**Hand-over after the visit: station for tightening camshaft caps**

The customer rebuilds four-cylinder engines. Fitters now tighten the cap nuts one by one with hand wrenches, and caps get skipped. They want a hand-guided station that tightens both nuts of a cap together. We expect to build five a year.

**The work**
- Heads weigh up to 25 kg and stand on a flat base, 425.4 x 145.4 mm. The camshaft axis lies 141 mm above it, over the middle of its width.
- There are five caps at 93 mm pitch. Each has two M8 studs 52 mm apart, one behind the other, leaning 24° away from the operator.
- A second head has the same base, but its stud pairs are turned 60°. The changeover must take seconds, without tools.
- Nuts are 13 mm across flats. They arrive started by hand, up to 15 mm proud and not level with each other.
- Tightening is at 20 N m, 35 N m at peak, and 500 rpm. Torque is measured at each nut, and the controller must know which cap it is on.
- One head every two minutes.

**The place**
- Floor space is 1.4 m wide and 1.1 m deep, including everything that moves. Height is 2.1 m, and nothing may hang from the roof.
- At most 250 kg, for their lifting table.
- Heads are loaded 700 to 900 mm above the floor.
- Oil mist and some grit. Shop air at 6 bar. The control cabinet, on three-phase 200 V, is a separate job.

**The operator**
- At most 100 N on the two grips together.
- The station must not tip at 400 N on the grips.
- Two-hand start and emergency stop. The tools must not drop if air or power fails.
- Sockets have a 3/8 inch square drive.

We are a small special-machine shop. Dies or moulds are out of the question at this number, and our one mill that takes a whole frame manages only light cuts.

---

**A leaning tool over a level head**

The studs lean 24°, so either the head or the tool has to lean. Tilting the fixture would keep the tool vertical, but the operator would then lower 25 kg onto a slope. I keep the head level and lean the tool's feed by 24°.

The head stands in four acetal corner blocks with 0.3 mm of play a side. A 15° taper opens each notch 4 mm at its top. The blocks sit on a 12 mm plate 800 mm above the floor, so the head rests at 810 mm. The plate's M8 screws pass through 13 mm holes in the arms below, which lets me set it 2.5 mm each way under the sockets.

The operator pushes a column along the bench, then pulls a carriage down. The outer caps are 372 mm apart, and 460 mm of traverse adds a parking place. The feed has 135 mm. With the carriage fully down on a seated nut the sockets are pushed back 13 mm. A nut 15 mm proud makes that 28 mm, so I give each socket 35 mm of spring float.

**Straight rails on a welded frame**

The column with its carriage weighs about 67 kg. A 20 mm shaft held only at its ends, 820 mm apart, would sag about 2 mm under half of that. I buy shafts on continuous aluminium supports, 208 mm apart, with four open, sealed ball bushing blocks. Profile rails would be stiffer, but ask for truer seats.

Bench and column are welded from S235 tube and plate, sawn or laser-cut. Welding pulls them out of true, so both are stress-relieved and then only narrow strips are milled, 2 mm deep, under rails, blocks and shaft clamps. That suits our mill, and nothing needs a die or mould. The 15 mm bench top weighs 0.87 x 0.47 x 0.015 x 7850 = 48 kg; at 30 mm the station would pass 250 kg.

The grips are about 1250 mm above the floor. I estimate the centre of mass 345 mm ahead of the rear feet, so a rearward push tips the station at 2160 N x 345 / 1254 = 590 N. With the carriage up and no head loaded it is still at least 500 N. With the feet straight under the rear legs it would be about 320 N, below the 400 N asked. So the rear feet stand 160 mm behind their legs.

A hydraulic absorber at each end stops the column. At 0.5 m/s it takes ½ x 67 x 0.5² = 8.4 J over 16 mm, 520 N on average; I allow 660 N at peak.

**Carrying the tools**

The carriage hangs on two hardened 20 mm shafts, 210 mm apart, with four ball bushings spread 228 mm along them. Its plates are 12 mm 6061, because the operator has to start and stop their mass; steel would nearly triple it. If all 250 N of weight along the feed acted at the spindles, 249 mm in front of the shafts, while the cylinder lifts 115 mm behind them, the moment would be 91 N m, or 200 N a bushing.

A counterweight would add its mass to every sideways push, and an overhead balancer has nothing to hang from. An air cylinder behind the column does it: bore 80 less the 25 mm rod is 4536 mm², so 0.55 bar balances 250 N. A second regulator at 0.75 bar gives 340 N and lifts the carriage after tightening. A relief valve at 0.85 bar caps this at 385 N. A pilot-operated check valve on the cylinder traps the air if the supply fails.

The rod ends in a grooved coupling that floats 2 mm each way in a fork on the carriage, so welded parts needn't line up exactly with the shafts.

**Two motors 52 mm apart**

Wider bought nutrunners would need offset gear heads, with more play and length. I build slim straight spindles instead: 48 mm over the gearbox, which leaves 4 mm between them. A 36 mm frameless motor gives 0.9 N m at 15% duty and 1.6 N m at peak. Two planetary stages of 5:1 make 22.5 and 40 N m before losses, and 12,500 rpm becomes 500. Reaching 35 N m needs 88% efficiency.

At 35 N m each output planet loads its pin with 35 / (3 x 0.0105) = 1110 N. The pins are therefore held at both ends, in a cage that is one piece with the output shaft. Suns, planets and the output shaft are 16MnCr5, hobbed or milled, case-hardened and ground where bearings run; the ring gear is cut from 42CrMo4.

Torque is measured as reaction. The gearbox stands on a steel neck, 19 mm outside and 16 mm inside, with a strain gauge bridge. At 35 N m it sees 35,000 / 670 = 52 MPa. The cover sleeve has 1 mm of end play, so it carries no torque past the gauges.

An alloy steel sleeve with hexagon sockets drives each sliding shaft. The float spring presses with 15 N when extended and 37 N at full float.

**Turning the pair, and holding it**

For the second head both spindles sit in a disc that turns 60° in a crossed roller bearing. A second tool head would cost mass and width. A 32 mm cylinder drives a rack 53 mm; at 3 bar its weaker side gives 207 N x 51 mm = 10.6 N m.

Tightening can put 2 x 35 = 70 N m on the disc. Holding that by air would take at least 17 bar. A 10 mm radial bolt in 42CrMo4 holds it instead, shot by a spring and drawn by air. The force is 70 / 0.04425 = 1580 N, 24 mm out from its guide, which bends the bolt at about 390 MPa. An 8 mm bolt would see some 750 MPa, close to yield at 30 HRC. The bolt's play in hole and guide lets a spindle move about 0.1 mm each way.

**Knowing the cap, and the leads**

Four inductive switches on the column pass a slotted aluminium beam along the rear edge of the bench. Eight steel dogs in its slots give five caps and the parking place a code each. An incremental encoder would need homing after every power cut.

Spindle cables, signal cable, earth wire and air lines arch from the carriage to a guide on the cylinder. The earth wire and one air line end on the column; the rest run on through an energy chain behind the beam. The guide is slotted and the chain opens, so a cable is changed with its plugs on. Power and signal cables unplug at a plate on the rear of the frame; the air supply has its own nipple at the front.

**Assembly and service**

The frame is finished first, then rails, then the column slides on and the end stops close the track. Cylinder and clamps follow. The shafts are threaded through the carriage from above, and the drive arm joins it to the rod. Spindles drop into the disc from above, two screws each, and their nose tubes screw in from below. Cables come after the beam and chain.

**Check against the brief**

- Heads, cap pitch, stud angle and 60° change: met; the blocks leave 0.3 mm a side, the dogs follow the 93 mm pitch, the feed leans 24°, and air turns the disc in about a second. Holding the head down isn't shown: at peak 70 x sin 24° = 28 N m tips it lengthwise, and the 14 kg head drawn resists with 30 N m. It needs a clamp.
- Nuts 15 mm proud: met, with 28 of 35 mm float used.
- 500 rpm: the motor is rated for just that, but its winding then gives back 189 of the 200 V. The drop under load is to be worked out before I order it. 20 and 35 N m: to be tested, as they need 89 and 88% efficiency from the gearbox. At 35 N m the output sun's flanks bear about 1180 MPa.
- Torque at each nut and cap recognition: provided; accuracy to be tested.
- Two minutes a head: 15% duty allows 18 s of running, 3.6 s a cap. To be tested with the real tightening programme.
- Floor space: met; the grips sweep 1188 of 1400 mm, and the depth is about 0.9 of 1.1 m.
- Height: about 1.85 m at the cable arch with the carriage up; to be checked on the laid cables.
- Mass: met, at an estimated 220 of 250 kg.
- Loading height: met, 810 mm in 700 to 900.
- Socket drive and shop air: met, with 13 mm sockets on 3/8 inch squares and a filter regulator that takes up to 10 bar.
- Oil mist and grit: to be tested. Bushings, spindle noses and motor housings have seals, but the gearbox sleeves only fit closely and the index rack runs open. The sleeves need seals and the rack a cover.
- 100 N on the grips: not met yet. Two springs at 28 mm float push back with 65 N, and I estimate up to 26 N of air drag while moving, before bearing friction. The 9 N left for that are too few, so the float springs must be softer.
- 400 N without tipping: to be tested, as the centre of mass is an estimate. A pull toward a front corner, over the line from post to leg, has yet to be calculated. The feet have lugs for floor anchors.
- Two-hand start, emergency stop, no drop: provided for. The stop circuit and the check valve are to be proved on the first station.

One trade-off and one hazard remain. The spindles are many small ground parts for ten a year, the price of 52 mm. And an emergency stop vents the index cylinder, so between its two stops the disc goes slack until the bolt finds a hole. That stays open: the disc needs a brake, or the customer must say whether it may swing free.

design.py (build123d, millimetres) builds the pieces and their assembly, and ends with product, the parts list, where each made piece names the folder of its shop programs. Part 1 of 5:

FILE: design.py
"""Hand-guided twin-spindle nutrunner station for the camshaft caps of a cylinder head."""

import functools
import itertools
import math

from build123d import *


UP, DOWN, FRONT, BACK, LEFT, RIGHT = (Vector(v) for v in ((0, 0, 1), (0, 0, -1), (0, -1, 0), (0, 1, 0), (-1, 0, 0), (1, 0, 0)))
CUT = Mode.SUBTRACT
PITCH = {2.5: 0.45, 3: 0.5, 4: 0.7, 5: 0.8, 6: 1, 8: 1.25, 10: 1.5, 12: 1.75, 16: 2}
CLEAR = {2.5: 2.7, 3: 3.4, 4: 4.5, 5: 5.5, 6: 6.6, 8: 9, 10: 11}
CAP_HEAD = {2.5: (4.5, 2), 3: (5.5, 2.5), 4: (7, 3), 5: (8.5, 4), 6: (10, 5), 8: (13, 6), 10: (16, 8)}  # head, key
BUTTON_HEAD = {3: 2, 4: 2.5, 5: 3, 6: 4, 8: 5}  # key
NUT_FLATS = {8: 13, 10: 16, 12: 18, 16: 24, 20: 30}
G18, G14, G38 = 9.728, 13.157, 16.662  # pipe threads, ISO 228
COUNTERBORE = {3: 6, 4: 8, 5: 9.5, 6: 11}
SLIP = {3: 3.04, 4: 4.04, 6: 6.04}  # reamed for the free end of a dowel
SEAT_W, SEAT_DEPTH = 63, 2  # the guides lie on strips that are milled after welding and stress relief


def pair(half, middle=0):
    return middle - half, middle + half


def grid(x, y, z):
    """Every point that the given values, or lists of values, of x, y and z make."""
    return list(itertools.product(*(v if isinstance(v, (tuple, list, range)) else (v,) for v in (x, y, z))))


def circle(radius, count, z, first=0):
    turns = (math.radians(first + 360 * k / count) for k in range(count))
    return [(radius * math.cos(a), radius * math.sin(a), z) for a in turns]


# ---- Bench: x from its middle, y from the front edge of its top, z from the floor
BENCH_W, BENCH_D, BENCH_Z, TOP_T = 870, 470, 850, 15
LEG, WALL, LEG_X, LEG_Y = 80, 3, pair(385), (50, 400)
LEG_Z, FOOT_PLATE, FOOT_T, HEEL = 50, 90, 16, 160  # with the rear feet a heel behind their legs, it takes 590 N at the grips to tip
FRAME_Z = BENCH_Z - TOP_T
SPAN_X, SPAN_Y = LEG_X[1] - LEG_X[0] - LEG, LEG_Y[1] - LEG_Y[0] - LEG
TUBE_W, APRON_H, TIE_H, RIVET_NUT = 40, 80, 60, 7
VENT, LEG_VENT_Z = 4, 80  # every tube that is welded shut has a vent
APRON_Y, APRON_Z = (35, 415), FRAME_Z - APRON_H / 2
APRON_FRONT, APRON_BACK = pair(TUBE_W / 2, APRON_Y[0])
LOW_Z, PANEL_RAIL_Z = 180, 500
POST, POST_X, POST_Y = 60, -65, -140
MESH_X, MESH_Z, MESH_T, MESH_PITCH, MESH_BAR = (-135, 190), (485, 783), 2, (25, 15), 3
MESH_SCREWS = grid((-115, 170), APRON_BACK, (PANEL_RAIL_Z, 770))
VALVE_PLATE_X, VALVE_PLATE_Z, VALVE_PLATE_T = (195, 340), (395, 682), 3
VALVE_Y = APRON_FRONT - VALVE_PLATE_T
VALVE_PLATE_SCREWS = grid((252, 325), APRON_FRONT, pair(15, PANEL_RAIL_Z))
AIR_UNITS = {name: (x, VALVE_Y, z) for z, row in ((660, {"valves": 266}), (590, {"filter": 222, "dump valve": 270, "lift valve": 318}), (420, {"balance": 240, "lift": 306})) for name, x in row.items()}
AIR_SCREW_X, AIR_INLET, RELIEF_PORT = pair(12), (-20, 0, 24), (17, 0, 24)
STOP_BUTTON, STOP_BUTTON_LUG = (POST_X, POST_Y - POST / 2, 645), 41  # straight before the operator, proud of the fixture
POWER_INLET_X, SIGNAL_INLET_X, INLET_Y, INLET_Z, INLET_T, EARTH_Y = (35, 80), (135, 175, 215), 505, 765, 8, 548  # connector plate
FRAME_EARTHS = [(-2, INLET_Y, INLET_Z), *grid((20, 110), EARTH_Y, INLET_Z)]  # for the inlet shells, the column and the cabinet's earth wire

# ---- Fixture
FIXTURE_X, FIXTURE_Y, FIXTURE_Z, FIXTURE_T = (-370, 250), (-232, 8), 800, 12
ARM, ARM_X, ARM_L = 40, (-210, 90), 135
ARM_SCREW_Y, ARM_HOLE = (-100, -20), 13  # the wide holes let the fixture be set 2.5 each way under the sockets
WORK_X, WORK_Y = -60, -99
BLOCK, BLOCK_H, BLOCK_LEDGE, BLOCK_DX, BLOCK_DY = 50, 35, 10, 213, 73
BLOCK_CORNER, BLOCK_LEAD_IN, BLOCK_TAPER = 5.5, 15, 15  # the notch opens 4 each way at its top
BLOCK_SCREWS, BLOCK_SLEEVE = ((13, -12), (-12, 13)), 20
BLOCKS = [Pos(WORK_X + sx * BLOCK_DX, WORK_Y + sy * BLOCK_DY, FIXTURE_Z) * Rot(0, 0, 90 * k) for k, (sx, sy) in enumerate(((1, 1), (-1, 1), (-1, -1), (1, -1)))]
PART_SWITCH = (WORK_X + 70, WORK_Y, FIXTURE_Z + BLOCK_LEDGE - 2)

# ---- Traverse
SHAFT_D = 20
RAIL_L, RAIL_Y, RAIL_Z, RAIL_H, RAIL_W, RAIL_BASE = 820, (138, 346), BENCH_Z - SEAT_DEPTH, 32, 52, 6  # supported shaft rail, size 20
RAIL_FOOT_X, RAIL_FOOT_Y = (-390, -130, 130, 390), pair(18.5)
TRAVEL, COLUMN_X = (-270, 190), -60  # at the right end the sockets stay 28 short of the operator box
SLIDER_H, SLIDER_X, SLIDER_HOLES, SLIDER_SUNK = 23, pair(95), pair(17.5), 5  # open bushing block SBR20UU
STRIKER_W, STRIKER_H = 20, 42
BUFFER_Y, BUFFER_H, BUFFER_Z = 242, 10, 26
END_STOP_X, END_STOP_W, END_STOP_D, END_STOP_H, END_STOP_SCREWS = 410, 20, 40, 43, pair(12)
BUFFER_X = pair(END_STOP_X - END_STOP_W / 2 - BUFFER_H)
SHOCK_D, SHOCK_L, SHOCK_CAP, SHOCK_STROKE, SHOCK_OVERHANG = 14, 90, 10, 16, 10  # they stop the column from 0.5 m/s with 660 N

# ---- Dog beam: slotted profile 22.5 x 180 with 10 mm slots
BEAM_X, BEAM_Y, BEAM_Z, BEAM_L, BEAM_H, BEAM_T, SLOT_PITCH, SLOT_LIP = -11, 435, 1010, 720, 180, 22.5, 45, 4
SLOT_Z = [BEAM_Z + SLOT_PITCH * (1.5 - k) for k in range(4)]
BEAM_POST_X, BEAM_POST_W, BEAM_POST_D, BEAM_POST_H = pair(309, BEAM_X), 60, 30, 70
BEAM_PLATE_Z, BEAM_PLATE_T, BEAM_PLATE_X, BEAM_PLATE_SCREW_Z = (868, 954), 6, pair(20), 880
BEAM_POST_SCREW_X = pair(9)
PARK_X, DOG_CODES = TRAVEL[1] - SHOCK_STROKE, [(2, 3), (0, 3), (2,), (3,), (0,), (1,)]  # the slots that have a dog at each cap, and where the column parks
DOG_SCREW_X, DOG_EAR, DOG_H, DOG_LAND, DOG_GAP = pair(28), 6, 16, 22, 2  # the screw heads pass 7 from the switches, out of their reach
TRAY_X, TRAY_Y, TRAY_Z, TRAY_FOOT_Z, TRAY_T, TRAY_SCREW_X = (-380, -110), 590, 918, 832, 3, (-265, -135)
CHAIN_X, CHAIN_Y, CHAIN_RISE, CHAIN_SCREWS = -150, 527, 22, pair(35)

# ---- Column: x from its middle
PLATE_T = 12
FOOT_W, FOOT_Y, SLIDER_Z = 380, (75, 412), RAIL_Z + RAIL_H + SLIDER_H
FOOT_Z = SLIDER_Z - SEAT_DEPTH
FOOT_TOP = FOOT_Z + PLATE_T
FOOT_TOOLING_HOLES = grid(pair(80), 270, FOOT_Z)  # they hold it on the mill
SENSOR_X, SENSOR_BAR_W, SENSOR_BAR_Y, SENSOR_FACE_Y = (60, 80, 60, 0), 30, (380, 392), BEAM_Y - DOG_H - DOG_GAP
MAST_X, MAST_Y, MAST_SCREW_Y, MAST_TOP = -64, (380, 410), (387.5, 402.5), 1117
CHAIN_ARM_T = 10
SPLITTER_Z, SPLITTER_SCREWS, SPLITTER_T = 1022, pair(66), 18

# ---- Feed slide: z up the guide shafts from their lower ends, y toward the column plate
TILT, SLIDE_Y, SLIDE_Z = 24, 160, 920
FEED_DOWN, FEED_UP = 90, 45
GUIDE_X, GUIDE_L = pair(105), 526
COLUMN_W, COLUMN_Z, COLUMN_SEAT = 284, (14, 530), 31
COLUMN_FACE = COLUMN_SEAT - SEAT_DEPTH
COLUMN_BACK = COLUMN_FACE + PLATE_T
COLUMN_EARTHS = grid(pair(85), COLUMN_BACK, 380)
WINDOW_W, WINDOW_Z = 70, (75, 270)
SUPPORT_Z, SUPPORT_T, SUPPORT_W, SUPPORT_BASE, SUPPORT_SCREW_X, PINCH_Y, SLIT = (31, 489.5), 24, 36, 12, pair(24), -15, 1.5
HOUSING_Z, HOUSING_L, HOUSING_SCREW_X, BUSHING_D, BUSHING_L = (177, 405), 28.2, pair(21), 32, 45
CYLINDER_Y, CYLINDER_Z, CYLINDER_L, CYLINDER_W, CYLINDER_HOLES = 115, 352, 288, 92, pair(36)  # ISO 15552, bore 80
ROD_END_Z, ROD_THREAD = CYLINDER_Z - 52 - FEED_UP, 27  # the piston stays 6 short of its cap
FEED_SWITCH_Z, SLOT_ENTRY_Z, REED_SCREW_Y = (83, 218), 40, -9
DRIVE_Z, DRIVE_W, DRIVE_T, CENTRE_PLATE, CENTRE_T, CENTRE_HOLES, CENTRE_SPOT = 192, 30, 20, 62, 10, pair(22), (25, 0.5)
FEED_STOP_Y, FEED_STOP_Z = -29, (16, 36)
COUPLING_NECK, COUPLING_GROOVE, COUPLING_FLOAT = 14, DRIVE_T + 1.6, 2  # room for the rolled plate of the fork and for the welded cylinder shelf
COUPLING_COLLAR = 8
COUPLING_Z = DRIVE_Z - COUPLING_GROOVE / 2 - COUPLING_COLLAR
HOME_SWITCH_X, FLAG_X, FLAG_Z, FLAG_L = 122, 128, 249, 26
BUNDLE = [(5.5, -6, 10), (7, 4.5, 10), (-2, -1.2, 7), (-3.5, -8.5, 6), (-3, 6.5, 6), (-8.5, 2, 6), (-8, -3.5, 4), (1.5, 10, 4)]  # x, y and diameter of the leads in the arch
BALANCE_TUBE = 12  # it carries the air that the feed cylinder displaces
TUBE_PAIR, MARKER_L = [(3, 0, 6), (-3, 0, 6)], 34
CABLE_EYE, CABLE_GUIDE_Z = (-28, 196), CYLINDER_Z + CYLINDER_L + 13
CABLE_GUIDE_W, CABLE_SLOT, GROMMET_SLIT = 50, 12, 0.5  # the leads are laid in from the side with their plugs on

# ---- Carriage, in the slide's frame
BACK_W, BACK_Z, BACK_REAR = 276, (156, 423), -23
BACK_FRONT = BACK_REAR - PLATE_T
SHELF_W, SHELF_FRONT, SHELF_UNDER = 286, -358, 313
SHELF_TOP, SHELF_MID = SHELF_UNDER + PLATE_T, SHELF_UNDER + PLATE_T / 2
SHELF_SCREW_X, SHELF_DOWEL_X = (-80, 0, 80), pair(50)
GUSSET_X, GUSSET_TOP_Y, GUSSET_REAR_Z = 130, (-275, -150, -75), (215, 285)
HANDLE_Y, HANDLE_Z, HANDLE_HOLES = -207, 273, (pair(21), pair(26))
HANDLE_FLANGE_T, HANDLE_BOSS, HANDLE_BOX, HANDLE_LID_T, HANDLE_LID_HOLES, HANDLE_DOWEL_Y = 8, 24, 80, 6, pair(34), 15
GRIP_L, BAR_COLLAR = 118, (99, 105)
ELBOWS = [(215, -212), (-205, -211), (-205, -182)]
EARTH_BAR_X, EARTH_BAR_Y, EARTH_BAR_SCREWS = -97, -222, pair(22.5)  # the bar that these screws hold
GUARD_X, GUARD_Y, GUARD_H, GUARD_SCREW_Y = 132, (-250, -165), 22, (-243, -194)
SHELF_HOLE = (-22, -68, SHELF_TOP)

# ---- Head index, about the middle of the two spindles
HEAD_Y, SPINDLE_Y, INDEX_ANGLE = -249, pair(26), 60
RING_D, RING_SCREW_R, RING_T, RING_PILOT = 134, 59.5, 5, 3
ROLLER_BORE, ROLLER_D, ROLLER_W, ROLLER_Z = 90, 106, 8, 332  # crossed roller bearing RA9008
ROLLER_TOP = ROLLER_Z + ROLLER_W
INDEX_MODULE, INDEX_TEETH, DISC_TOP, GEAR_W = 1.5, 68, 358, 12
INDEX_R = INDEX_MODULE * INDEX_TEETH / 2
RACK_STROKE = math.radians(INDEX_ANGLE) * INDEX_R
SEAT_D, SEAT_SCREW_X, SEAT_DOWEL = 30, pair(29.5), (21, -12)  # spindle seat 30 H7
HUB_SCREW_X, HUB_DOWEL_X, HUB_Z = pair(31), pair(15), 311
OVAL, OVAL_T = (88, 156), 5.5
NOSE_PILOT, NOSE_PILOT_DEPTH, NOSE_FLATS, NOSE_FLATS_L = 31, 7.5, 27, 30  # 31 H7 in the hub, and spanner flats
RACK_Y, RACK_BACK, RACK_SCREW_X = (-325, -235), 69.5, 62.5
GUIDE_RAIL_X, GUIDE_RAIL_Y, GUIDE_RAIL_HOLES, RUNNER_H = 101, (-332, -232), [-319.5 + 25 * k for k in range(4)], 13  # profile rail size 12
RUNNER_MID, RUNNER_L, RUNNER_PITCH = -308.5, 45.4, 20
RUNNER_HOLES = (pair(RUNNER_PITCH / 2, GUIDE_RAIL_X), pair(RUNNER_PITCH / 2, RUNNER_MID))
RUNNER_Y, RACK_SLIDE_L, RACK_SLIDE_TOP = -306, 36, 366
RACK_SCREW_Y = pair(8, RUNNER_Y)
INDEX_ROD_X, INDEX_ROD_Z, INDEX_HOLES, INDEX_CYLINDER_L = 72, 394, pair(16.25), 99  # ISO 21287, bore 32
INDEX_PORT_Z = (11, INDEX_CYLINDER_L - 22)
ROD_BLOCK_Y = pair(15, RUNNER_Y)
INDEX_STOP_X, INDEX_STOP_Z = 108, 350
FRONT_STOP_Y, BRACKET_Y, INDEX_FOOT_X = (-350, -335), (-230, -218), ((87, 126), (87, 115))
LOCK_WAY, LOCK_Z, LOCK_D, LOCK_TIP, LOCK_STROKE = 120, 350.5, 10, 40, 15  # a radial bolt takes the spindles' reaction, 70 N m
LOCK_FIT, LOCK_HOLE, LOCK_FLOOR = LOCK_D - 0.04, LOCK_D + 0.2, LOCK_TIP - 1.5
LOCK_WAYS = [RIGHT.rotate(Axis.Z, LOCK_WAY - angle) for angle in (0, INDEX_ANGLE)]
LOCK_TRACK, LOCK_TRACK_W = (LOCK_WAY - INDEX_ANGLE - 7, LOCK_WAY + 7), 8  # between its two holes the bolt finds a plain rim
LOCK_BLOCK_R, LOCK_BLOCK_H, LOCK_HOLES, LOCK_SUNK, LOCK_CYLINDER_W, LOCK_CYLINDER_L, LOCK_PORT_Z = (68, 118), 43, pair(11), 28, 36, 52, 7  # ISO 21287, bore 20
LOCK_SCREWS, LOCK_DOWELS = grid((75, 111), pair(19.5), SHELF_TOP), grid(93, pair(19.5), SHELF_TOP)
PILLAR_Y, PILLAR_W, PILLAR_SCREW_X = (-356, -341), 60, pair(19)
DECK_Z, DECK_TOP = 431, 443
DUCT_X, DUCT_Y, DUCT_SCREW_Y = 58.5, (-350, -70), (-335, -100)
SIGNAL_BOX_X, PRESSURE_SWITCH_X, DECK_UNIT_Y, DECK_UNIT_H, KNOB_AT = 9, -12, -323, 56, (-7, -6, 42)

# ---- Spindle: z from the face that seats on the holder disc
GEAR_MODULE, GEAR_PRESSURE, SUN_TEETH, PLANET_TEETH, RING_TEETH, SUN_SHIFT, BACKLASH = 0.7, 25, 12, 18, 48, 0.1, 0.05  # at 25 degrees no tooth is undercut
PLANET_R, PLANET_PIN, NEEDLE_D, NEEDLE_L, WASHER_T, END_FLOAT = GEAR_MODULE * (SUN_TEETH + PLANET_TEETH) / 2, 4, 7, 7, 0.5, 0.2  # needle cage K4x7x7
PLANET_BORE = NEEDLE_D + 0.03  # 0.02 of play on an m6 pin
STAGE_RATIO = 1 + RING_TEETH / SUN_TEETH
SUN_TIP, PLANET_TIP = GEAR_MODULE * (SUN_TEETH + 2 + 2 * SUN_SHIFT), GEAR_MODULE * (PLANET_TEETH + 2 - 2 * SUN_SHIFT)
STAGE_Z, PLANET_W, SUN_W, CHEEKS, PLANET_PIN_L = (49, 82.2), (15, 8), (16, 9), ((4.5, 3), (4, 3)), (24, 16)  # output stage, motor stage; at 35 N m the output sun's flanks bear 1180 MPa
WINDOW_H = [width + 2 * WASHER_T + END_FLOAT for width in PLANET_W]
CAGE_H = [window + sum(cheeks) for window, cheeks in zip(WINDOW_H, CHEEKS)]
CAGE_D, CAGE_BORE, CAGE_WINDOW, CAGE_CORNER, CAGE_CORE = 31.5, 11, 18, 3, 2
PILOT_L, SUN_NECK, SUN_NECK_L, SUN_NECK_R = 5, 6.7, 13, 1.5  # the neck is the hob's run-out
CARRIER_SUN_Z = (PILOT_L, PILOT_L + SUN_W[0] + SUN_NECK_R)
CARRIER_NECK_Z = (PILOT_L + SUN_W[0], PILOT_L + SUN_W[0] + SUN_NECK_L)
ROTOR_SEAT, OUTPUT_SEAT, OUTPUT_JOURNAL, SLIDING_JOURNAL, CARRIER_PILOT, PIN_SEAT, NEEDLE_SEAT = 10.01, 12.01, 11.98, 11.95, 3.95, 3.99, 15.97  # ground or reamed
ROTOR_BEARING_W, WAVE_WASHER_H = 5, 1.6  # the wave washer, 3 high when free, preloads both rotor bearings with 50 N
GEARBOX_D, GEARBOX_BORE, MOTOR_D, MOTOR_BORE, SPIGOT_PLAY = 48, 46, 42, 39, 0.04
GEAR_SLEEVE_L = 89  # 1 of end play, so that the tie screws never clamp it across the torque sensor
STATOR_BORE, AIR_GAP = 19.5, 0.5  # the stator passes over the rear 6800 bearing, 19 across
TIE_R, SENSOR_HEAD, LEAD_R, LEAD_HOLE, LEAD_POCKET = 20, 14, 17, 2.2, (6, 7)
LEAD_POCKET_AT = [(0, (TIE_R + LEAD_R) / 2, 0)]
RING_GEAR_Z, MOTOR_FLANGE_Z, MOTOR_HOUSING_Z, STATOR_Z, REAR_CARRIER_Z, BOARD_Z, END_PLUG_Z, SPINDLE_TOP = 44, 95, 105, 119, 227, 260, 272, 290
RING_GEAR_L = MOTOR_FLANGE_Z - RING_GEAR_Z
BOARD_D, BOARD_T, BOARD_FLAT, BOARD_PLUG_Y, BOARD_SCREW_X, WIRE_WAY_Y = 37, 1.6, 14, 9, pair(15.5), pair(16)
MOTOR_EARTH = (-11, -11)
CARRIER_SCREW_Z, CARRIER_SCREW_WAY = 249, Vector(1, -1, 0).normalized()
SPIGOT_SCREW_Z, SPIGOT_WAYS = (MOTOR_FLANGE_Z + 16, END_PLUG_Z + 4), [RIGHT.rotate(Axis.Z, angle) for angle in (10, 115, 220)]  # uneven, so that the lead ways always line up
OUTPUT_Z, SLEEVE_Z, CROSS_PIN_Z, NOSE_Z, SLIDING_Z, SOCKET_Z = -78, -167, -73, -246, -313, -334
FLOAT, SQUARE_DRIVE, SQUARE_L, SQUARE_PIN_Z = 35, 9.5, 11.5, 5.5  # 3/8 inch square drive, ISO 1174
HEX_DRIVE, HEX_SOCKET, HEX_SHAFT, HEX_L, SLIDING_HEX_L, SLEEVE_RECESS, CROSS_PIN = 10, 10.05, 9.9, 19, 54, 11.8, 2.5
SPRING_D, SPRING_WIRE, SPRING_L, SPRING_FREE, SPRING_COILS, SPRING_PEG = 9.5, 1, 70, 93, 26, 6  # 15 N as fitted, 37 N at full float

# Turned pieces, as (diameter, length) or (diameter, diameter at the far end, length) from their lower ends
SENSOR_TUBE = dict(outside=[(29.98, 24), (72, 10), (19, 20), (GEARBOX_BORE - SPIGOT_PLAY, SENSOR_HEAD)], inside=[(NEEDLE_SEAT, 11.5), (14, 18.5), (16, 28), (24, 2), (28.02, 8)], start=-24)
RING_GEAR = dict(outside=[(GEARBOX_BORE - SPIGOT_PLAY, RING_GEAR_L)], inside=[(GEAR_MODULE * (RING_TEETH - 2 * SUN_SHIFT - 1.6), RING_GEAR_L)], edge=0.3)
GEAR_SLEEVE = dict(outside=[(GEARBOX_D, GEAR_SLEEVE_L)], inside=[(GEARBOX_BORE, GEAR_SLEEVE_L)], edge=0.3)
MOTOR_FLANGE = dict(outside=[(GEARBOX_BORE - SPIGOT_PLAY, 5), (GEARBOX_D, 5), (37, 2), (MOTOR_BORE - SPIGOT_PLAY, 8)], inside=[(16, 8), (19, 12)])
MOTOR_HOUSING = dict(outside=[(MOTOR_D, 177)], inside=[(39.4, 2.5), (MOTOR_BORE, 9.5), (38, 4), (36, 106), (38, 43), (MOTOR_BORE, 9.5), (39.4, 2.5)], edge=0.3)
REAR_CARRIER = dict(outside=[(37.96, 28)], inside=[(19.02, ROTOR_BEARING_W + WAVE_WASHER_H), (16, 3.4), (26, 18)])
END_PLUG = dict(outside=[(MOTOR_BORE - SPIGOT_PLAY, 8), (37, 2), (MOTOR_D, 8)], inside=[(30, 9), (25, 9)])
ROTOR_SHAFT = dict(outside=[(SUN_TIP, SUN_W[1]), (SUN_NECK, 9.6), (ROTOR_SEAT, 7), (12, 119), (ROTOR_SEAT, 6), (6, 20)], edge=0.3)
PLANET_CARRIER = dict(outside=[(CARRIER_PILOT, PILOT_L), (SUN_TIP, SUN_W[0] + SUN_NECK_L), (CAGE_D, CAGE_H[1])], edge=0.3)
OUTPUT_SHAFT = dict(outside=[(11.2, HEX_L), (OUTPUT_JOURNAL, 93.9), (11.5, 1.1), (OUTPUT_SEAT, 8), (13.6, 0.5), (CAGE_D, CAGE_H[0])], edge=0.3)
PLANETS = [dict(outside=[(PLANET_TIP, width)], inside=[(PLANET_BORE, width)], edge=0.3) for width in PLANET_W]
DRIVE_SLEEVE = dict(outside=[(20, 2 * HEX_L + SPRING_L)], inside=[(HEX_DRIVE, HEX_L), (SLEEVE_RECESS, SPRING_L), (HEX_DRIVE, HEX_L)], edge=0.8)
SLIDING_SHAFT = dict(outside=[(SLIDING_JOURNAL, 107), (18, 4), (11.2, SLIDING_HEX_L), (7.2, SPRING_PEG)])
NOSE_TUBE = dict(outside=[(22, 31, 22), (31, 38, 171.5), (NOSE_PILOT - 0.02, 11.5), (27.5, 3), (30, 11)], inside=[(16, 38), (22, 181)])
GUIDE_SHAFT = dict(outside=[(SHAFT_D, GUIDE_L)], edge=1)
TRAVERSE_SHAFT = dict(outside=[(SHAFT_D, RAIL_L)], start=-RAIL_L / 2, edge=1)
COUPLING = dict(outside=[(30, COUPLING_COLLAR), (COUPLING_NECK, COUPLING_GROOVE), (34, 37)])
HANDLE_BAR = dict(outside=[(16, 17), (13, 4), (15.9, 78), (34, 6), (22, 110)], edge=1)
LID_PILLAR = dict(outside=[(12, 115.5)])
BEARING_HOUSING = dict(outside=[(RING_D - 0.05, 17.9)], inside=[(101, 10), (ROLLER_D, 7.9)])
HOLDER_DISC = dict(outside=[(ROLLER_BORE - 0.02, 7.9), (94, 6), (INDEX_MODULE * (INDEX_TEETH + 2), GEAR_W)], start=-25.9)
HOLDER_HUB = dict(outside=[(87, 17), (94, 4)])
LOCK_BOLT = dict(outside=[(LOCK_FIT, 57), (4.6, 2), (6, 7)], edge=0.7)
HANDLE_SPACER = dict(outside=[(22, 69.95)], inside=[(17, 69.95)])

# ---- Operator box: x and z from the middle of its lid, y from the lid's face
BOX_AT, BOX_W, BOX_H, BOX_D, BOX_T, LID_T, GASKET_T = (327, -125, 947), 200, 150, 120, 1.5, 10, 2.5
TUB_W, TUB_H, TUB_RIM, TUB_RELIEF, TUB_GAP, LID_FACE = BOX_W - 2, BOX_H - 2, LID_T + 0.8 * GASKET_T, 1, 0.2, 3  # the rim squeezes the gasket by a fifth
BOX_PILLARS = (pair(78), pair(54))
BUTTON_X, BUTTON_Z, BUTTON_HOLE = (-24, 15, 54), (17, -31), 22.3  # IEC 60947-5-1 panel holes
LAMP_X, LAMP_Z, LAMP_HOLE = -63, (8, -23), 12.2
GLAND_X, GLAND_Y, GLAND_HOLES = (-24, 0, 24, 48), 85, (12.3, 12.3, 12.3, 16.3)  # the M16 gland takes the trunk cable
GLAND = {12: (6.3, 15, 16.8, 12, 22), 16: (8.3, 19, 21.3, 15.2, 25)}  # bore, flats, cap, nose, height
BOX_BRACKET_T, BOX_FOOT_SCREWS = 4, grid(pair(60, BOX_AT[0]), 70, BENCH_Z)
TERMINAL_SCREWS = grid(pair(50), BOX_D, -7)

# ---- Workpiece
WORK_L, CAP_PITCH, CAM_Z, CAP_H = 450, 93, -77, 22
PORT_FACE, MANIFOLD_STUDS = -95, [(34, 86), (-14, 13), (22, 13), (-172, 13), (176, 13)]
CAP_X = [CAP_PITCH * k for k in range(-2, 3)]


# ---------------------------------------------------------------- Features

def facing(point, way=UP):
    """The place at point whose z axis looks along way."""
    way = Vector(way)
    return Plane(origin=point, z_dir=way, x_dir=(1, 0, 0) if abs(way.X) < 1e-6 else (-way.Y * way.X, way.X ** 2, 0)).location


def at(points, way=UP):
    return [facing(point, way) for point in points]


def block(x, y, z, mode=Mode.ADD):
    with Locations((sum(x) / 2, sum(y) / 2, sum(z) / 2)):
        Box(*(abs(b - a) for a, b in (x, y, z)), mode=mode)


def rod(points, way, d, length, mode=Mode.ADD):
    with Locations(*at(points, way)):
        Cylinder(d / 2, length, align=(Align.CENTER, Align.CENTER, Align.MIN), mode=mode)


def drill(points, way, d, depth):
    rod(points, way, d, depth, CUT)


def tap(points, way, d, depth):
    """Blind threads, with the core drilled three pitches further."""
    drill(points, way, d, depth)
    drill(points, way, d - PITCH[d], depth + 3 * PITCH[d])


def counterbore(points, way, screw, depth, sunk):
    drill(points, way, CLEAR[screw], depth)
    drill(points, way, COUNTERBORE[screw], sunk)


def countersink(points, way, screw, depth):
    """For ISO 10642 heads."""
    drill(points, way, CLEAR[screw], depth)
    with Locations(*at(points, way)):
        Cone(1.12 * screw, 0.12 * screw, screw, align=(Align.CENTER, Align.CENTER, Align.MIN), mode=CUT)


def lead_in(points, way, d, edge=0.5):
    with Locations(*at(points, way)):
        Cone(d / 2 + edge, d / 2 - edge, 2 * edge, align=(Align.CENTER, Align.CENTER, Align.MIN), mode=CUT)


def outline(corners):
    """A sketch through corners (u, v), or (u, v, radius) where they are rounded."""
    with BuildSketch() as sketch:
        Polygon(*(c[:2] for c in corners), align=None)
        for u, v, radius in (c for c in corners if len(c) > 2 and c[2]):
            fillet(sketch.vertices().sort_by_distance((u, v, 0))[0], radius)
    return sketch.sketch


def rectangle(u, v, radius=0):
    return [(u[0], v[0], radius), (u[1], v[0], radius), (u[1], v[1], radius), (u[0], v[1], radius)]


def symmetric(half):
    """The corners of the right half, and their mirror images."""
    return half + [(-c[0], *c[1:]) for c in reversed(half)]


def hexagon(flats):
    return [c[:2] for c in circle(flats / math.sqrt(3), 6, 0)]


def prism(axis, corners, span, mode=Mode.ADD):
    """An outline in (y, z), (x, z) or (x, y), extruded over span along x, y or z."""
    plane, way = {"x": (Plane.YZ, RIGHT), "y": (Plane.XZ, BACK), "z": (Plane.XY, UP)}[axis]
    sketch = outline(corners) if isinstance(corners, list) else corners
    extrude(Pos(way * span[0]) * (plane * sketch), amount=span[1] - span[0], dir=way, mode=mode)


def spin(corners, mode=Mode.ADD):
    """An outline in (radius, z), revolved about z."""
    revolve(Plane.XZ * outline(corners), Axis.Z, mode=mode)


def flank(steps, start, edge, side):
    """(radius, z) along the outside (side 1) or the bore (side -1) of a turned piece, with both ends chamfered."""
    line, z = [], start
    for *d, length in steps:
        line += [p for p in ((d[0] / 2, z), (d[-1] / 2, z + length)) if p not in line]
        z += length
    (r0, z0), (r1, z1) = line[0], line[-1]
    return [(r0 - side * edge, z0), (r0, z0 + edge), *line[1:-1], (r1, z1 - edge), (r1 - side * edge, z1)]


def turn(outside, inside=(), start=0, edge=0.5):
    skin = flank(outside, start, edge, 1)
    bore = flank(inside, start, edge, -1) if inside else [(0, start), (0, skin[-1][1])]
    spin(skin + bore[::-1])


def length_of(turned):
    return sum(step[-1] for step in turned["outside"])


def toothed(module, teeth, shift, root, tip, thinner, pressure_angle):
    """Involute teeth between two radii, the first on +x."""
    pitch, pressure = module * teeth / 2, math.radians(pressure_angle)
    base = pitch * math.cos(pressure)

    def point(radius, tooth, side):
        roll = math.acos(min(base / radius, 1))
        half = (math.pi * module / 2 + 2 * shift * module * math.tan(pressure) - thinner) / (2 * pitch) + math.tan(pressure) - pressure - math.tan(roll) + roll
        angle = 2 * math.pi * tooth / teeth + side * half
        return radius * math.cos(angle), radius * math.sin(angle)

    foot = max(root, base)
    with BuildSketch() as sketch:
        with BuildLine():
            for k in range(teeth):
                for side in (-1, 1):
                    ThreePointArc(*(point(r, k, side) for r in (foot, (foot + tip) / 2, tip)))
                    if foot > root:
                        Line(point(root, k, side), point(foot, k, side))
                ThreePointArc(*(point(tip, k, side) for side in (-1, 0, 1)))
                Line(point(root, k, 1), point(root, k + 1, -1))
        make_face()
    return sketch.sketch


def gear_teeth(module, teeth, shift, span, backlash=BACKLASH, pressure_angle=GEAR_PRESSURE):
    """Cuts the gaps of a spur gear."""
    pitch = module * (teeth / 2 + shift)
    with BuildSketch() as gaps:
        Circle(pitch + 1.5 * module)
        add(toothed(module, teeth, shift, pitch - 1.25 * module, pitch + 1.1 * module, backlash, pressure_angle), mode=CUT)
    prism("z", gaps.sketch, span, CUT)


def ring_teeth():
    pitch = GEAR_MODULE * (RING_TEETH / 2 - SUN_SHIFT)
    gaps = toothed(GEAR_MODULE, RING_TEETH, -SUN_SHIFT, pitch - 0.9 * GEAR_MODULE, pitch + 1.25 * GEAR_MODULE, -BACKLASH, GEAR_PRESSURE)
    return gaps.rotate(Axis.Z, 180 / RING_TEETH)


def flats(corners, span):
    """Cuts a round down to an outline over span along z."""
    with BuildSketch(mode=Mode.PRIVATE) as waste:
        Circle(30)
        add(outline(corners), mode=CUT)
    prism("z", waste.sketch, span, CUT)


def tube(axis, w, h, length):
    prism(axis, rectangle(pair(w / 2), pair(h / 2), 2 * WALL), pair(length / 2))
    prism(axis, rectangle(pair(w / 2 - WALL), pair(h / 2 - WALL), WALL), pair(length / 2), CUT)


ORIGIN = [(0, 0, 0)]
COLUMN = Pos(COLUMN_X, 0, 0)
SLIDE = COLUMN * Pos(0, SLIDE_Y, SLIDE_Z) * Rot(-TILT, 0, 0)
HEAD = SLIDE * Pos(0, HEAD_Y, 0)
LOCK_SEAT = Pos(0, HEAD_Y, 0) * Rot(0, 0, LOCK_WAY)
LOCK = SLIDE * LOCK_SEAT
SPINDLES = [HEAD * Pos(0, y, DISC_TOP) for y in SPINDLE_Y]
HANDLES = [SLIDE * facing((side * (GUSSET_X + PLATE_T / 2), HANDLE_Y, HANDLE_Z), side * RIGHT) for side in (-1, 1)]
BOX = Pos(BOX_AT)
WORK = Pos(WORK_X, WORK_Y, FIXTURE_Z + BLOCK_LEDGE)
CAM = Pos(WORK_X, SLIDE_Y, SLIDE_Z) * Rot(-TILT, 0, 0) * Pos(0, HEAD_Y, CAM_Z)


def spot(frame, *point):
    return tuple((frame * Pos(*point)).position)


def heading(frame, way):
    return tuple((Vector(spot(frame, way)) - frame.position).normalized())


# ---------------------------------------------------------------- Bench and fixture

def make_leg():
    with BuildPart() as leg:
        tube("z", LEG, LEG, FRAME_Z - LEG_Z)
        drill([(0, LEG / 2, LEG_VENT_Z - (FRAME_Z + LEG_Z) / 2)], FRONT, VENT, WALL)
    return leg.part


def make_fixture_post():
    """It props the fixture and carries the emergency stop."""
    top = FIXTURE_Z - FIXTURE_T
    with BuildPart() as post:
        tube("z", POST, POST, top - LEG_Z)
        drill(grid(0, -POST / 2, pair(STOP_BUTTON_LUG, STOP_BUTTON[2] - (top + LEG_Z) / 2)), BACK, RIVET_NUT, WALL)
    return post.part


def make_foot_plate(heel=0):
    half = FOOT_PLATE / 2
    with BuildPart() as plate:
        prism("z", rectangle(pair(half), (-half - heel, half), 8), (-FOOT_T, 0))
        drill(ORIGIN, DOWN, 16, FOOT_T)
    return plate.part


def make_rear_foot_plate():
    return make_foot_plate(HEEL)


def frame_rail(height, length):
    with BuildPart() as rail:
        tube("x", TUBE_W, height, length)
        drill([(0, 0, -height / 2)], UP, VENT, WALL)  # vent for welding
    return rail.part


def make_rear_apron():
    return frame_rail(APRON_H, SPAN_X)


def make_long_rail():
    return frame_rail(TIE_H, SPAN_X)


def make_side_rail():
    return frame_rail(TIE_H, SPAN_Y)


def make_post_tie():
    return frame_rail(TIE_H, APRON_FRONT - POST_Y - POST / 2)


def make_front_apron():
    with BuildPart() as apron:
        add(make_rear_apron())
        drill([(x, TUBE_W / 2, z - APRON_Z) for x, _, z in MESH_SCREWS if z > PANEL_RAIL_Z], FRONT, RIVET_NUT, WALL)
    return apron.part


def make_panel_rail():
    with BuildPart() as rail:
        add(make_long_rail())
        drill([(x, TUBE_W / 2, 0) for x, _, z in MESH_SCREWS if z == PANEL_RAIL_Z], FRONT, RIVET_NUT, WALL)
        drill([(x, -TUBE_W / 2, z - PANEL_RAIL_Z) for x, _, z in VALVE_PLATE_SCREWS], BACK, RIVET_NUT, WALL)
    return rail.part


RAIL_SCREWS = [(x, y + dy, RAIL_Z) for y in RAIL_Y for x in RAIL_FOOT_X for dy in RAIL_FOOT_Y]
RAIL_SEAT_Y = [y + (SEAT_W - RAIL_W) / 2 for y in RAIL_Y]  # each rail lies against the front edge of its seat
END_STOP_HOLES = grid(pair(END_STOP_X), [BUFFER_Y + y for y in END_STOP_SCREWS], BENCH_Z)
BEAM_POST_HOLES = [(x + dx, BEAM_Y + BEAM_POST_D / 2, BENCH_Z) for x in BEAM_POST_X for dx in BEAM_POST_SCREW_X]
TRAY_SCREWS = grid(TRAY_SCREW_X, BENCH_D, BENCH_Z - TOP_T / 2)


def make_bench_top():
    with BuildPart() as top:
        prism("z", rectangle(pair(BENCH_W / 2), (0, BENCH_D), 4), (FRAME_Z, BENCH_Z))
        for y in RAIL_SEAT_Y:
            block(pair(BENCH_W / 2), pair(SEAT_W / 2, y), (RAIL_Z, BENCH_Z), CUT)
        tap(RAIL_SCREWS, DOWN, 6, 7.5)
        drill(END_STOP_HOLES, DOWN, 6, TOP_T)
        tap(BEAM_POST_HOLES + BOX_FOOT_SCREWS, DOWN, 6, 9)
        tap(TRAY_SCREWS, FRONT, 6, 11)
    return top.part


def make_fixture_arm():
    with BuildPart() as arm:
        block(pair(ARM / 2), (APRON_FRONT - ARM_L, APRON_FRONT), (-ARM, 0))
        drill(grid(0, ARM_SCREW_Y, 0), DOWN, ARM_HOLE, ARM)
    return arm.part


def make_fixture_plate():
    (x0, x1), (y0, y1) = FIXTURE_X, FIXTURE_Y
    with BuildPart() as plate:
        prism("z", [(x0, y0, 18), (x1, y0, 18), (x1, y1, 3), (x0, y1, 3)], (FIXTURE_Z - FIXTURE_T, FIXTURE_Z))
        drill(grid(ARM_X, ARM_SCREW_Y, FIXTURE_Z), DOWN, 8, FIXTURE_T)
        drill([spot(place, x, y, 0) for place in BLOCKS for x, y in BLOCK_SCREWS], DOWN, 6, FIXTURE_T)
        drill([(*PART_SWITCH[:2], FIXTURE_Z)], DOWN, 12, FIXTURE_T)  # M12 x 1
    return plate.part


def locator_notch():
    return outline(rectangle((-BLOCK, 0), (-BLOCK, 0), BLOCK_CORNER))


def make_locating_block():
    """A corner of the cylinder head slides down the taper and stands in the notch."""
    notch = locator_notch()
    with BuildPart() as locator:
        prism("z", rectangle(pair(BLOCK / 2), pair(BLOCK / 2), 5), (0, BLOCK_H))
        prism("z", notch, (BLOCK_LEDGE, BLOCK_H), CUT)
        extrude(Pos(0, 0, BLOCK_H - BLOCK_LEAD_IN) * notch, amount=BLOCK_LEAD_IN, taper=-BLOCK_TAPER, mode=CUT)
        for d, depth in ((9, BLOCK_H), (COUNTERBORE[6], BLOCK_H - BLOCK_SLEEVE)):
            drill([(x, y, BLOCK_H) for x, y in BLOCK_SCREWS], DOWN, d, depth)
    return locator.part


def make_mesh_panel():
    with BuildPart() as panel:
        prism("y", rectangle(MESH_X, MESH_Z, 3), (APRON_BACK, APRON_BACK + MESH_T))
        with BuildSketch(Plane.XZ.offset(-APRON_BACK)):
            with Locations((sum(MESH_X) / 2, 645)), GridLocations(*MESH_PITCH, 12, 14):
                Rectangle(*(pitch - MESH_BAR for pitch in MESH_PITCH))
        extrude(amount=-MESH_T, mode=CUT)
        drill(MESH_SCREWS, BACK, CLEAR[6], MESH_T)
    return panel.part


AIR_SCREWS = [(x + dx, APRON_FRONT, z) for x, _, z in AIR_UNITS.values() for dx in AIR_SCREW_X]


def make_valve_plate():
    with BuildPart() as plate:
        prism("y", rectangle(VALVE_PLATE_X, VALVE_PLATE_Z, 5), (VALVE_Y, APRON_FRONT))
        drill(VALVE_PLATE_SCREWS + AIR_SCREWS, FRONT, CLEAR[5], VALVE_PLATE_T)
    return plate.part


def make_connector_plate():
    y0, y1 = APRON_Y[1] + TUBE_W / 2, EARTH_Y + 17
    with BuildPart() as plate:
        prism("z", [(-15, y0), (245, y0), (245, y1, 8), (-15, y1, 8)], (INLET_Z - INLET_T, INLET_Z))
        drill(grid(POWER_INLET_X, INLET_Y, INLET_Z), DOWN, 25, INLET_T)  # M25 x 1.5
        drill(grid(SIGNAL_INLET_X, INLET_Y, INLET_Z), DOWN, 20, INLET_T)  # M20 x 1.5
        drill(FRAME_EARTHS, DOWN, 6, INLET_T)
    return plate.part


# ---------------------------------------------------------------- Traverse and beam

def rail_section():
    with BuildSketch() as section:
        add(outline(symmetric([(RAIL_W / 2, 0), (RAIL_W / 2, RAIL_BASE, 1), (9, RAIL_BASE, 2), (6.5, 15), (5, 20), (5, 25)])))
        with Locations((0, RAIL_H)):
            Circle(SHAFT_D / 2, mode=CUT)
    return section.sketch


def make_rail_support():
    with BuildPart() as support:
        prism("x", rail_section(), pair(RAIL_L / 2))
        drill(grid(RAIL_FOOT_X, RAIL_FOOT_Y, 0), UP, CLEAR[6], RAIL_BASE)
    return support.part


def make_traverse_shaft():
    with BuildPart() as shaft:
        turn(**TRAVERSE_SHAFT)
    return shaft.part


def make_end_stop():
    with BuildPart() as stop:
        block(pair(END_STOP_W / 2), pair(END_STOP_D / 2), (0, END_STOP_H))
        drill(grid(0, END_STOP_SCREWS, 0), UP, CLEAR[6], END_STOP_H)
        drill([(-END_STOP_W / 2, 0, BUFFER_Z)], RIGHT, 6, END_STOP_W)
    return stop.part


STRIKER_HOLE = (-STRIKER_W / 2, 0, BENCH_Z + BUFFER_Z - FOOT_Z)


def make_striker():
    with BuildPart() as striker:
        block(pair(STRIKER_W / 2), pair(END_STOP_D / 2), (-STRIKER_H, 0))
        drill([STRIKER_HOLE], RIGHT, SHOCK_D, STRIKER_W)  # M14 x 1.5
    return striker.part


def beam_section():
    with BuildSketch() as section:
        add(outline(rectangle((0, 3), pair(BEAM_H / 2))))
        for z in pair(BEAM_H / 2 - 1.5):
            add(outline(rectangle((0, BEAM_T), pair(1.5, z))))
        for z in (slot - BEAM_Z for slot in SLOT_Z):
            add(outline(rectangle((0, BEAM_T), pair(12.75, z), 1)))
            add(outline(rectangle((0, SLOT_LIP), pair(5, z))), mode=CUT)
            add(outline(rectangle((SLOT_LIP, 12), pair(10, z), 0.5)), mode=CUT)
            add(outline(rectangle((14.75, 19.75), pair(10, z), 1)), mode=CUT)
    return section.sketch


def make_dog_beam():
    with BuildPart() as beam:
        prism("x", beam_section(), pair(BEAM_L / 2))
    return beam.part


def make_beam_post():
    with BuildPart() as post:
        block(pair(BEAM_POST_W / 2), (0, BEAM_POST_D), (0, BEAM_POST_H))
        counterbore(grid(BEAM_POST_SCREW_X, BEAM_POST_D / 2, BEAM_POST_H), DOWN, 6, BEAM_POST_H, BEAM_POST_H - END_STOP_H)
        tap(grid(BEAM_PLATE_X, 0, BEAM_PLATE_SCREW_Z - BENCH_Z), BACK, 6, 12)
    return post.part


def make_beam_plate():
    with BuildPart() as plate:
        prism("y", rectangle(pair(BEAM_POST_W / 2), BEAM_PLATE_Z, 3), (-BEAM_PLATE_T, 0))
        drill(grid(BEAM_PLATE_X, 0, (BEAM_PLATE_SCREW_Z, SLOT_Z[3])), FRONT, 7, BEAM_PLATE_T)
    return plate.part


def make_dog():
    with BuildPart() as dog:
        prism("z", symmetric([(36, 0), (36, -DOG_EAR), (21, -DOG_EAR), (DOG_LAND / 2, -DOG_H)]), pair(7.5))
        drill(grid(DOG_SCREW_X, 0, 0), FRONT, CLEAR[6], DOG_EAR)
    return dog.part


def angle_section(corner, ends, t):
    """A sheet bent square at a radius of one thickness: its outer corner, and how far each leg reaches."""
    (u, v), (u1, v1) = corner, ends
    du, dv = math.copysign(t, u1 - u), math.copysign(t, v1 - v)
    return [(u, v1), (u, v, 2 * t), (u1, v), (u1, v + dv), (u + du, v + dv, t), (u + du, v1)]


TRAY_LEG_X = TRAY_SCREW_X[0] - 25


def make_chain_tray():
    with BuildPart() as tray:
        prism("x", angle_section((BENCH_D, TRAY_Z), (TRAY_Y, TRAY_FOOT_Z), TRAY_T), TRAY_X)
        block((TRAY_X[0], TRAY_LEG_X), (BENCH_D, BENCH_D + 3 * TRAY_T), (TRAY_FOOT_Z, TRAY_Z), CUT)
        drill(TRAY_SCREWS, BACK, CLEAR[6], TRAY_T)
        drill(grid(CHAIN_X, [CHAIN_Y + y for y in CHAIN_SCREWS], TRAY_Z), DOWN, CLEAR[5], TRAY_T)
    return tray.part


# ---------------------------------------------------------------- Column

SLIDERS = grid(SLIDER_X, RAIL_Y, SLIDER_Z)
SLIDER_SCREWS = [(x + dx, y + dy, FOOT_TOP) for x, y, _ in SLIDERS for dx in SLIDER_HOLES for dy in SLIDER_HOLES]
SHOCKS = [facing((buffer - end, BUFFER_Y, BENCH_Z + BUFFER_Z), way) * Pos(0, 0, -SHOCK_CAP) for buffer, end, way in zip(BUFFER_X, TRAVEL, (LEFT, RIGHT))]
STRIKERS = [(spot(shock, 0, 0, -SHOCK_OVERHANG - STRIKER_W / 2)[0], BUFFER_Y, FOOT_Z) for shock in SHOCKS]
SUPPORTS = grid(GUIDE_X, 0, SUPPORT_Z)
SUPPORT_SCREWS = [(x + dx, COLUMN_SEAT, z) for x, _, z in SUPPORTS for dx in SUPPORT_SCREW_X]
SENSOR_HOLES = [(x, SENSOR_BAR_Y[0], z) for x, z in zip(SENSOR_X, SLOT_Z)]
LIFTING_HOLES = grid(pair(56), COLUMN_FACE, 493)
HOME_SWITCH = (HOME_SWITCH_X, COLUMN_SEAT, FLAG_Z + FEED_UP - 10)


def make_column_foot():
    with BuildPart() as foot:
        prism("z", rectangle(pair(FOOT_W / 2), FOOT_Y, 5), (FOOT_Z, FOOT_TOP))
        for y in RAIL_Y:
            block(pair(FOOT_W / 2), pair(SEAT_W / 2, y), (FOOT_Z, SLIDER_Z), CUT)
        counterbore(SLIDER_SCREWS, DOWN, 6, PLATE_T, SLIDER_SUNK)
        drill(FOOT_TOOLING_HOLES, UP, CLEAR[8], PLATE_T)
    return foot.part


def make_column_plate():
    half, (z0, z1) = COLUMN_W / 2, COLUMN_Z
    with BuildPart() as plate:
        prism("y", symmetric([(half, z0), (half, z1 - 10), (half - 10, z1)]), (COLUMN_FACE, COLUMN_BACK))
        prism("y", rectangle(pair(WINDOW_W / 2), WINDOW_Z, 8), (COLUMN_FACE, COLUMN_BACK), CUT)
        for x in GUIDE_X:
            block(pair(SEAT_W / 2, x), (COLUMN_FACE, COLUMN_SEAT), COLUMN_Z, CUT)
        drill(SUPPORT_SCREWS, BACK, 6, PLATE_T)
        drill(COLUMN_EARTHS, FRONT, 6, PLATE_T)
        drill([HOME_SWITCH], BACK, 12, PLATE_T)  # M12 x 1
        drill(LIFTING_HOLES, BACK, 11, PLATE_T)
    return plate.part


def make_column_side():
    def on_plate(z):
        return SLIDE_Y + COLUMN_BACK / math.cos(math.radians(TILT)) + (z - SLIDE_Z) * math.tan(math.radians(TILT)), z

    tip = on_plate(1290)
    with BuildPart() as side:
        prism("x", [on_plate(FOOT_TOP), (410, FOOT_TOP), (tip[0] + 5, tip[1]), tip, on_plate(1190), (347, 955, 15), on_plate(955)], pair(PLATE_T / 2))
    return side.part


def make_cylinder_shelf():
    with BuildPart() as shelf:
        prism("z", symmetric([(55, COLUMN_BACK), (55, CYLINDER_Y + 54, 10)]), (CYLINDER_Z - PLATE_T, CYLINDER_Z))
        drill([(0, CYLINDER_Y, CYLINDER_Z)], DOWN, 45.5, PLATE_T)
        drill(grid(CYLINDER_HOLES, [CYLINDER_Y + y for y in CYLINDER_HOLES], CYLINDER_Z), DOWN, CLEAR[10], PLATE_T)
    return shelf.part


def make_feed_stop():
    with BuildPart() as stop:
        block(pair(20), (FEED_STOP_Y - 15, COLUMN_FACE), FEED_STOP_Z)
        drill([(0, FEED_STOP_Y, FEED_STOP_Z[0])], UP, 10, 20)
    return stop.part


def make_sensor_bar():
    toe, left, right = SENSOR_X[3] - SENSOR_BAR_W / 2, SENSOR_X[0] - SENSOR_BAR_W / 2, SENSOR_X[1] + SENSOR_BAR_W / 2
    top, step = SLOT_Z[0] + SENSOR_BAR_W / 2, SLOT_Z[3] + SENSOR_BAR_W / 2
    with BuildPart() as bar:
        prism("y", [(toe, FOOT_TOP), (right, FOOT_TOP), (right, top, 5), (left, top, 5), (left, step, 8), (toe, step, 5)], SENSOR_BAR_Y)
        drill(SENSOR_HOLES, BACK, 12, PLATE_T)  # M12 x 1
    return bar.part


def make_chain_mast():
    with BuildPart() as mast:
        block(pair(10), MAST_Y, (FOOT_TOP, MAST_TOP))
        tap(grid(0, MAST_SCREW_Y, MAST_TOP), DOWN, 6, 12)
        tap(grid(0, MAST_Y[0], [SPLITTER_Z + z for z in SPLITTER_SCREWS]), BACK, 4, 9)
    return mast.part

def make_chain_arm():
    with BuildPart() as arm:
        block(pair(15), (MAST_Y[0] - 3, CHAIN_Y + 55), (0, CHAIN_ARM_T))
        drill(grid(0, MAST_SCREW_Y, 0), UP, CLEAR[6], CHAIN_ARM_T)
        drill(grid(0, [CHAIN_Y + y for y in CHAIN_SCREWS], 0), UP, CLEAR[5], CHAIN_ARM_T)
    return arm.part


def make_cable_guide():
    screw = (CYLINDER_HOLES[0], CYLINDER_Y + CYLINDER_HOLES[1], 0)
    with BuildPart() as guide:
        prism("z", rectangle(pair(CABLE_GUIDE_W / 2, CABLE_EYE[0]), (screw[1] - 14, CABLE_EYE[1] + CABLE_GUIDE_W / 2), 12), (0, 4))
        drill([screw], UP, CLEAR[10], 4)
        drill([(*CABLE_EYE, 0)], UP, 36, 4)
        block((CABLE_EYE[0] - CABLE_GUIDE_W, CABLE_EYE[0]), pair(CABLE_SLOT / 2, CABLE_EYE[1]), (0, 4), CUT)
    return guide.part


def make_guide_shaft():
    with BuildPart() as shaft:
        turn(**GUIDE_SHAFT)
    return shaft.part


def support_outline():
    half, shoulder = SUPPORT_W / 2, COLUMN_SEAT - SUPPORT_BASE
    return outline(symmetric([(31, COLUMN_SEAT), (31, shoulder), (half - 2, shoulder, 3.2), (half - 2, 12), (half, 6), (half, -22, 2)]))


def make_shaft_support():
    half = SUPPORT_W / 2
    with BuildPart() as support:
        prism("z", support_outline(), pair(SUPPORT_T / 2))
        drill([(0, 0, SUPPORT_T / 2)], DOWN, SHAFT_D, SUPPORT_T)
        for way in (UP, DOWN):
            lead_in([way * -SUPPORT_T / 2], way, SHAFT_D)
        block(pair(SLIT / 2), (-22, 0), pair(SUPPORT_T / 2), CUT)
        drill(grid(SUPPORT_SCREW_X, COLUMN_SEAT, 0), FRONT, CLEAR[6], SUPPORT_BASE)
        counterbore([(half, PINCH_Y, 0)], LEFT, 5, half, 6)
        drill([(-half, PINCH_Y, 0)], RIGHT, 5, half)
    return support.part


def make_coupling():
    """Its neck floats in the fork of the drive arm."""
    with BuildPart() as coupling:
        turn(**COUPLING)
        top = [(0, 0, length_of(COUPLING))]
        drill(top, DOWN, 20, ROD_THREAD)  # M20 x 1.5
        drill(top, DOWN, 18.5, ROD_THREAD + 4)
        drill([(-15, 0, 4)], RIGHT, 4, 30)  # a tommy bar holds it against the lock nut
    return coupling.part


def make_drive_arm():
    fork = COUPLING_NECK / 2 + COUPLING_FLOAT
    with BuildPart() as arm:
        prism("z", symmetric([(DRIVE_W / 2, BACK_FRONT), (DRIVE_W / 2, CYLINDER_Y + 16, 3)]), pair(DRIVE_T / 2))
        prism("z", symmetric([(fork, CYLINDER_Y - fork - 0.5, fork - 0.5), (fork, CYLINDER_Y + 20)]), pair(DRIVE_T / 2), CUT)
    return arm.part


def make_centre_plate():
    with BuildPart() as plate:
        prism("y", rectangle(pair(CENTRE_PLATE / 2), pair(CENTRE_PLATE / 2), 4), (BACK_FRONT - CENTRE_T, BACK_FRONT))
        drill(grid(CENTRE_HOLES, BACK_FRONT, CENTRE_HOLES), FRONT, CLEAR[8], CENTRE_T)
        drill([(0, BACK_FRONT - CENTRE_T, 0)], BACK, *CENTRE_SPOT)
    return plate.part


# ---------------------------------------------------------------- Carriage

HOUSINGS = grid(GUIDE_X, 0, HOUSING_Z)
HOUSING_SCREWS = [(x + dx, BACK_FRONT, z) for x, _, z in HOUSINGS for dx in HOUSING_SCREW_X]
BACK_SCREWS = grid(SHELF_SCREW_X, BACK_REAR, SHELF_MID) + grid(pair(GUSSET_X), BACK_REAR, GUSSET_REAR_Z)
CENTRE_SCREWS = grid(CENTRE_HOLES, BACK_FRONT, [DRIVE_Z + z for z in CENTRE_HOLES])
FLAG_SCREWS = grid(FLAG_X, BACK_REAR, pair(6.5, FLAG_Z))
UNDER_SCREWS = [(x, sum(y) / 2, SHELF_UNDER) for xs, y in ((PILLAR_SCREW_X, PILLAR_Y), *zip(INDEX_FOOT_X, (FRONT_STOP_Y, BRACKET_Y))) for x in xs]
RING_SCREWS = circle(RING_SCREW_R, 6, 0, 30)
EARTH_BAR_HOLES = grid(EARTH_BAR_X, [EARTH_BAR_Y + y for y in EARTH_BAR_SCREWS], SHELF_UNDER)
GUARD_SCREWS = grid(GUARD_X, GUARD_SCREW_Y, SHELF_TOP)
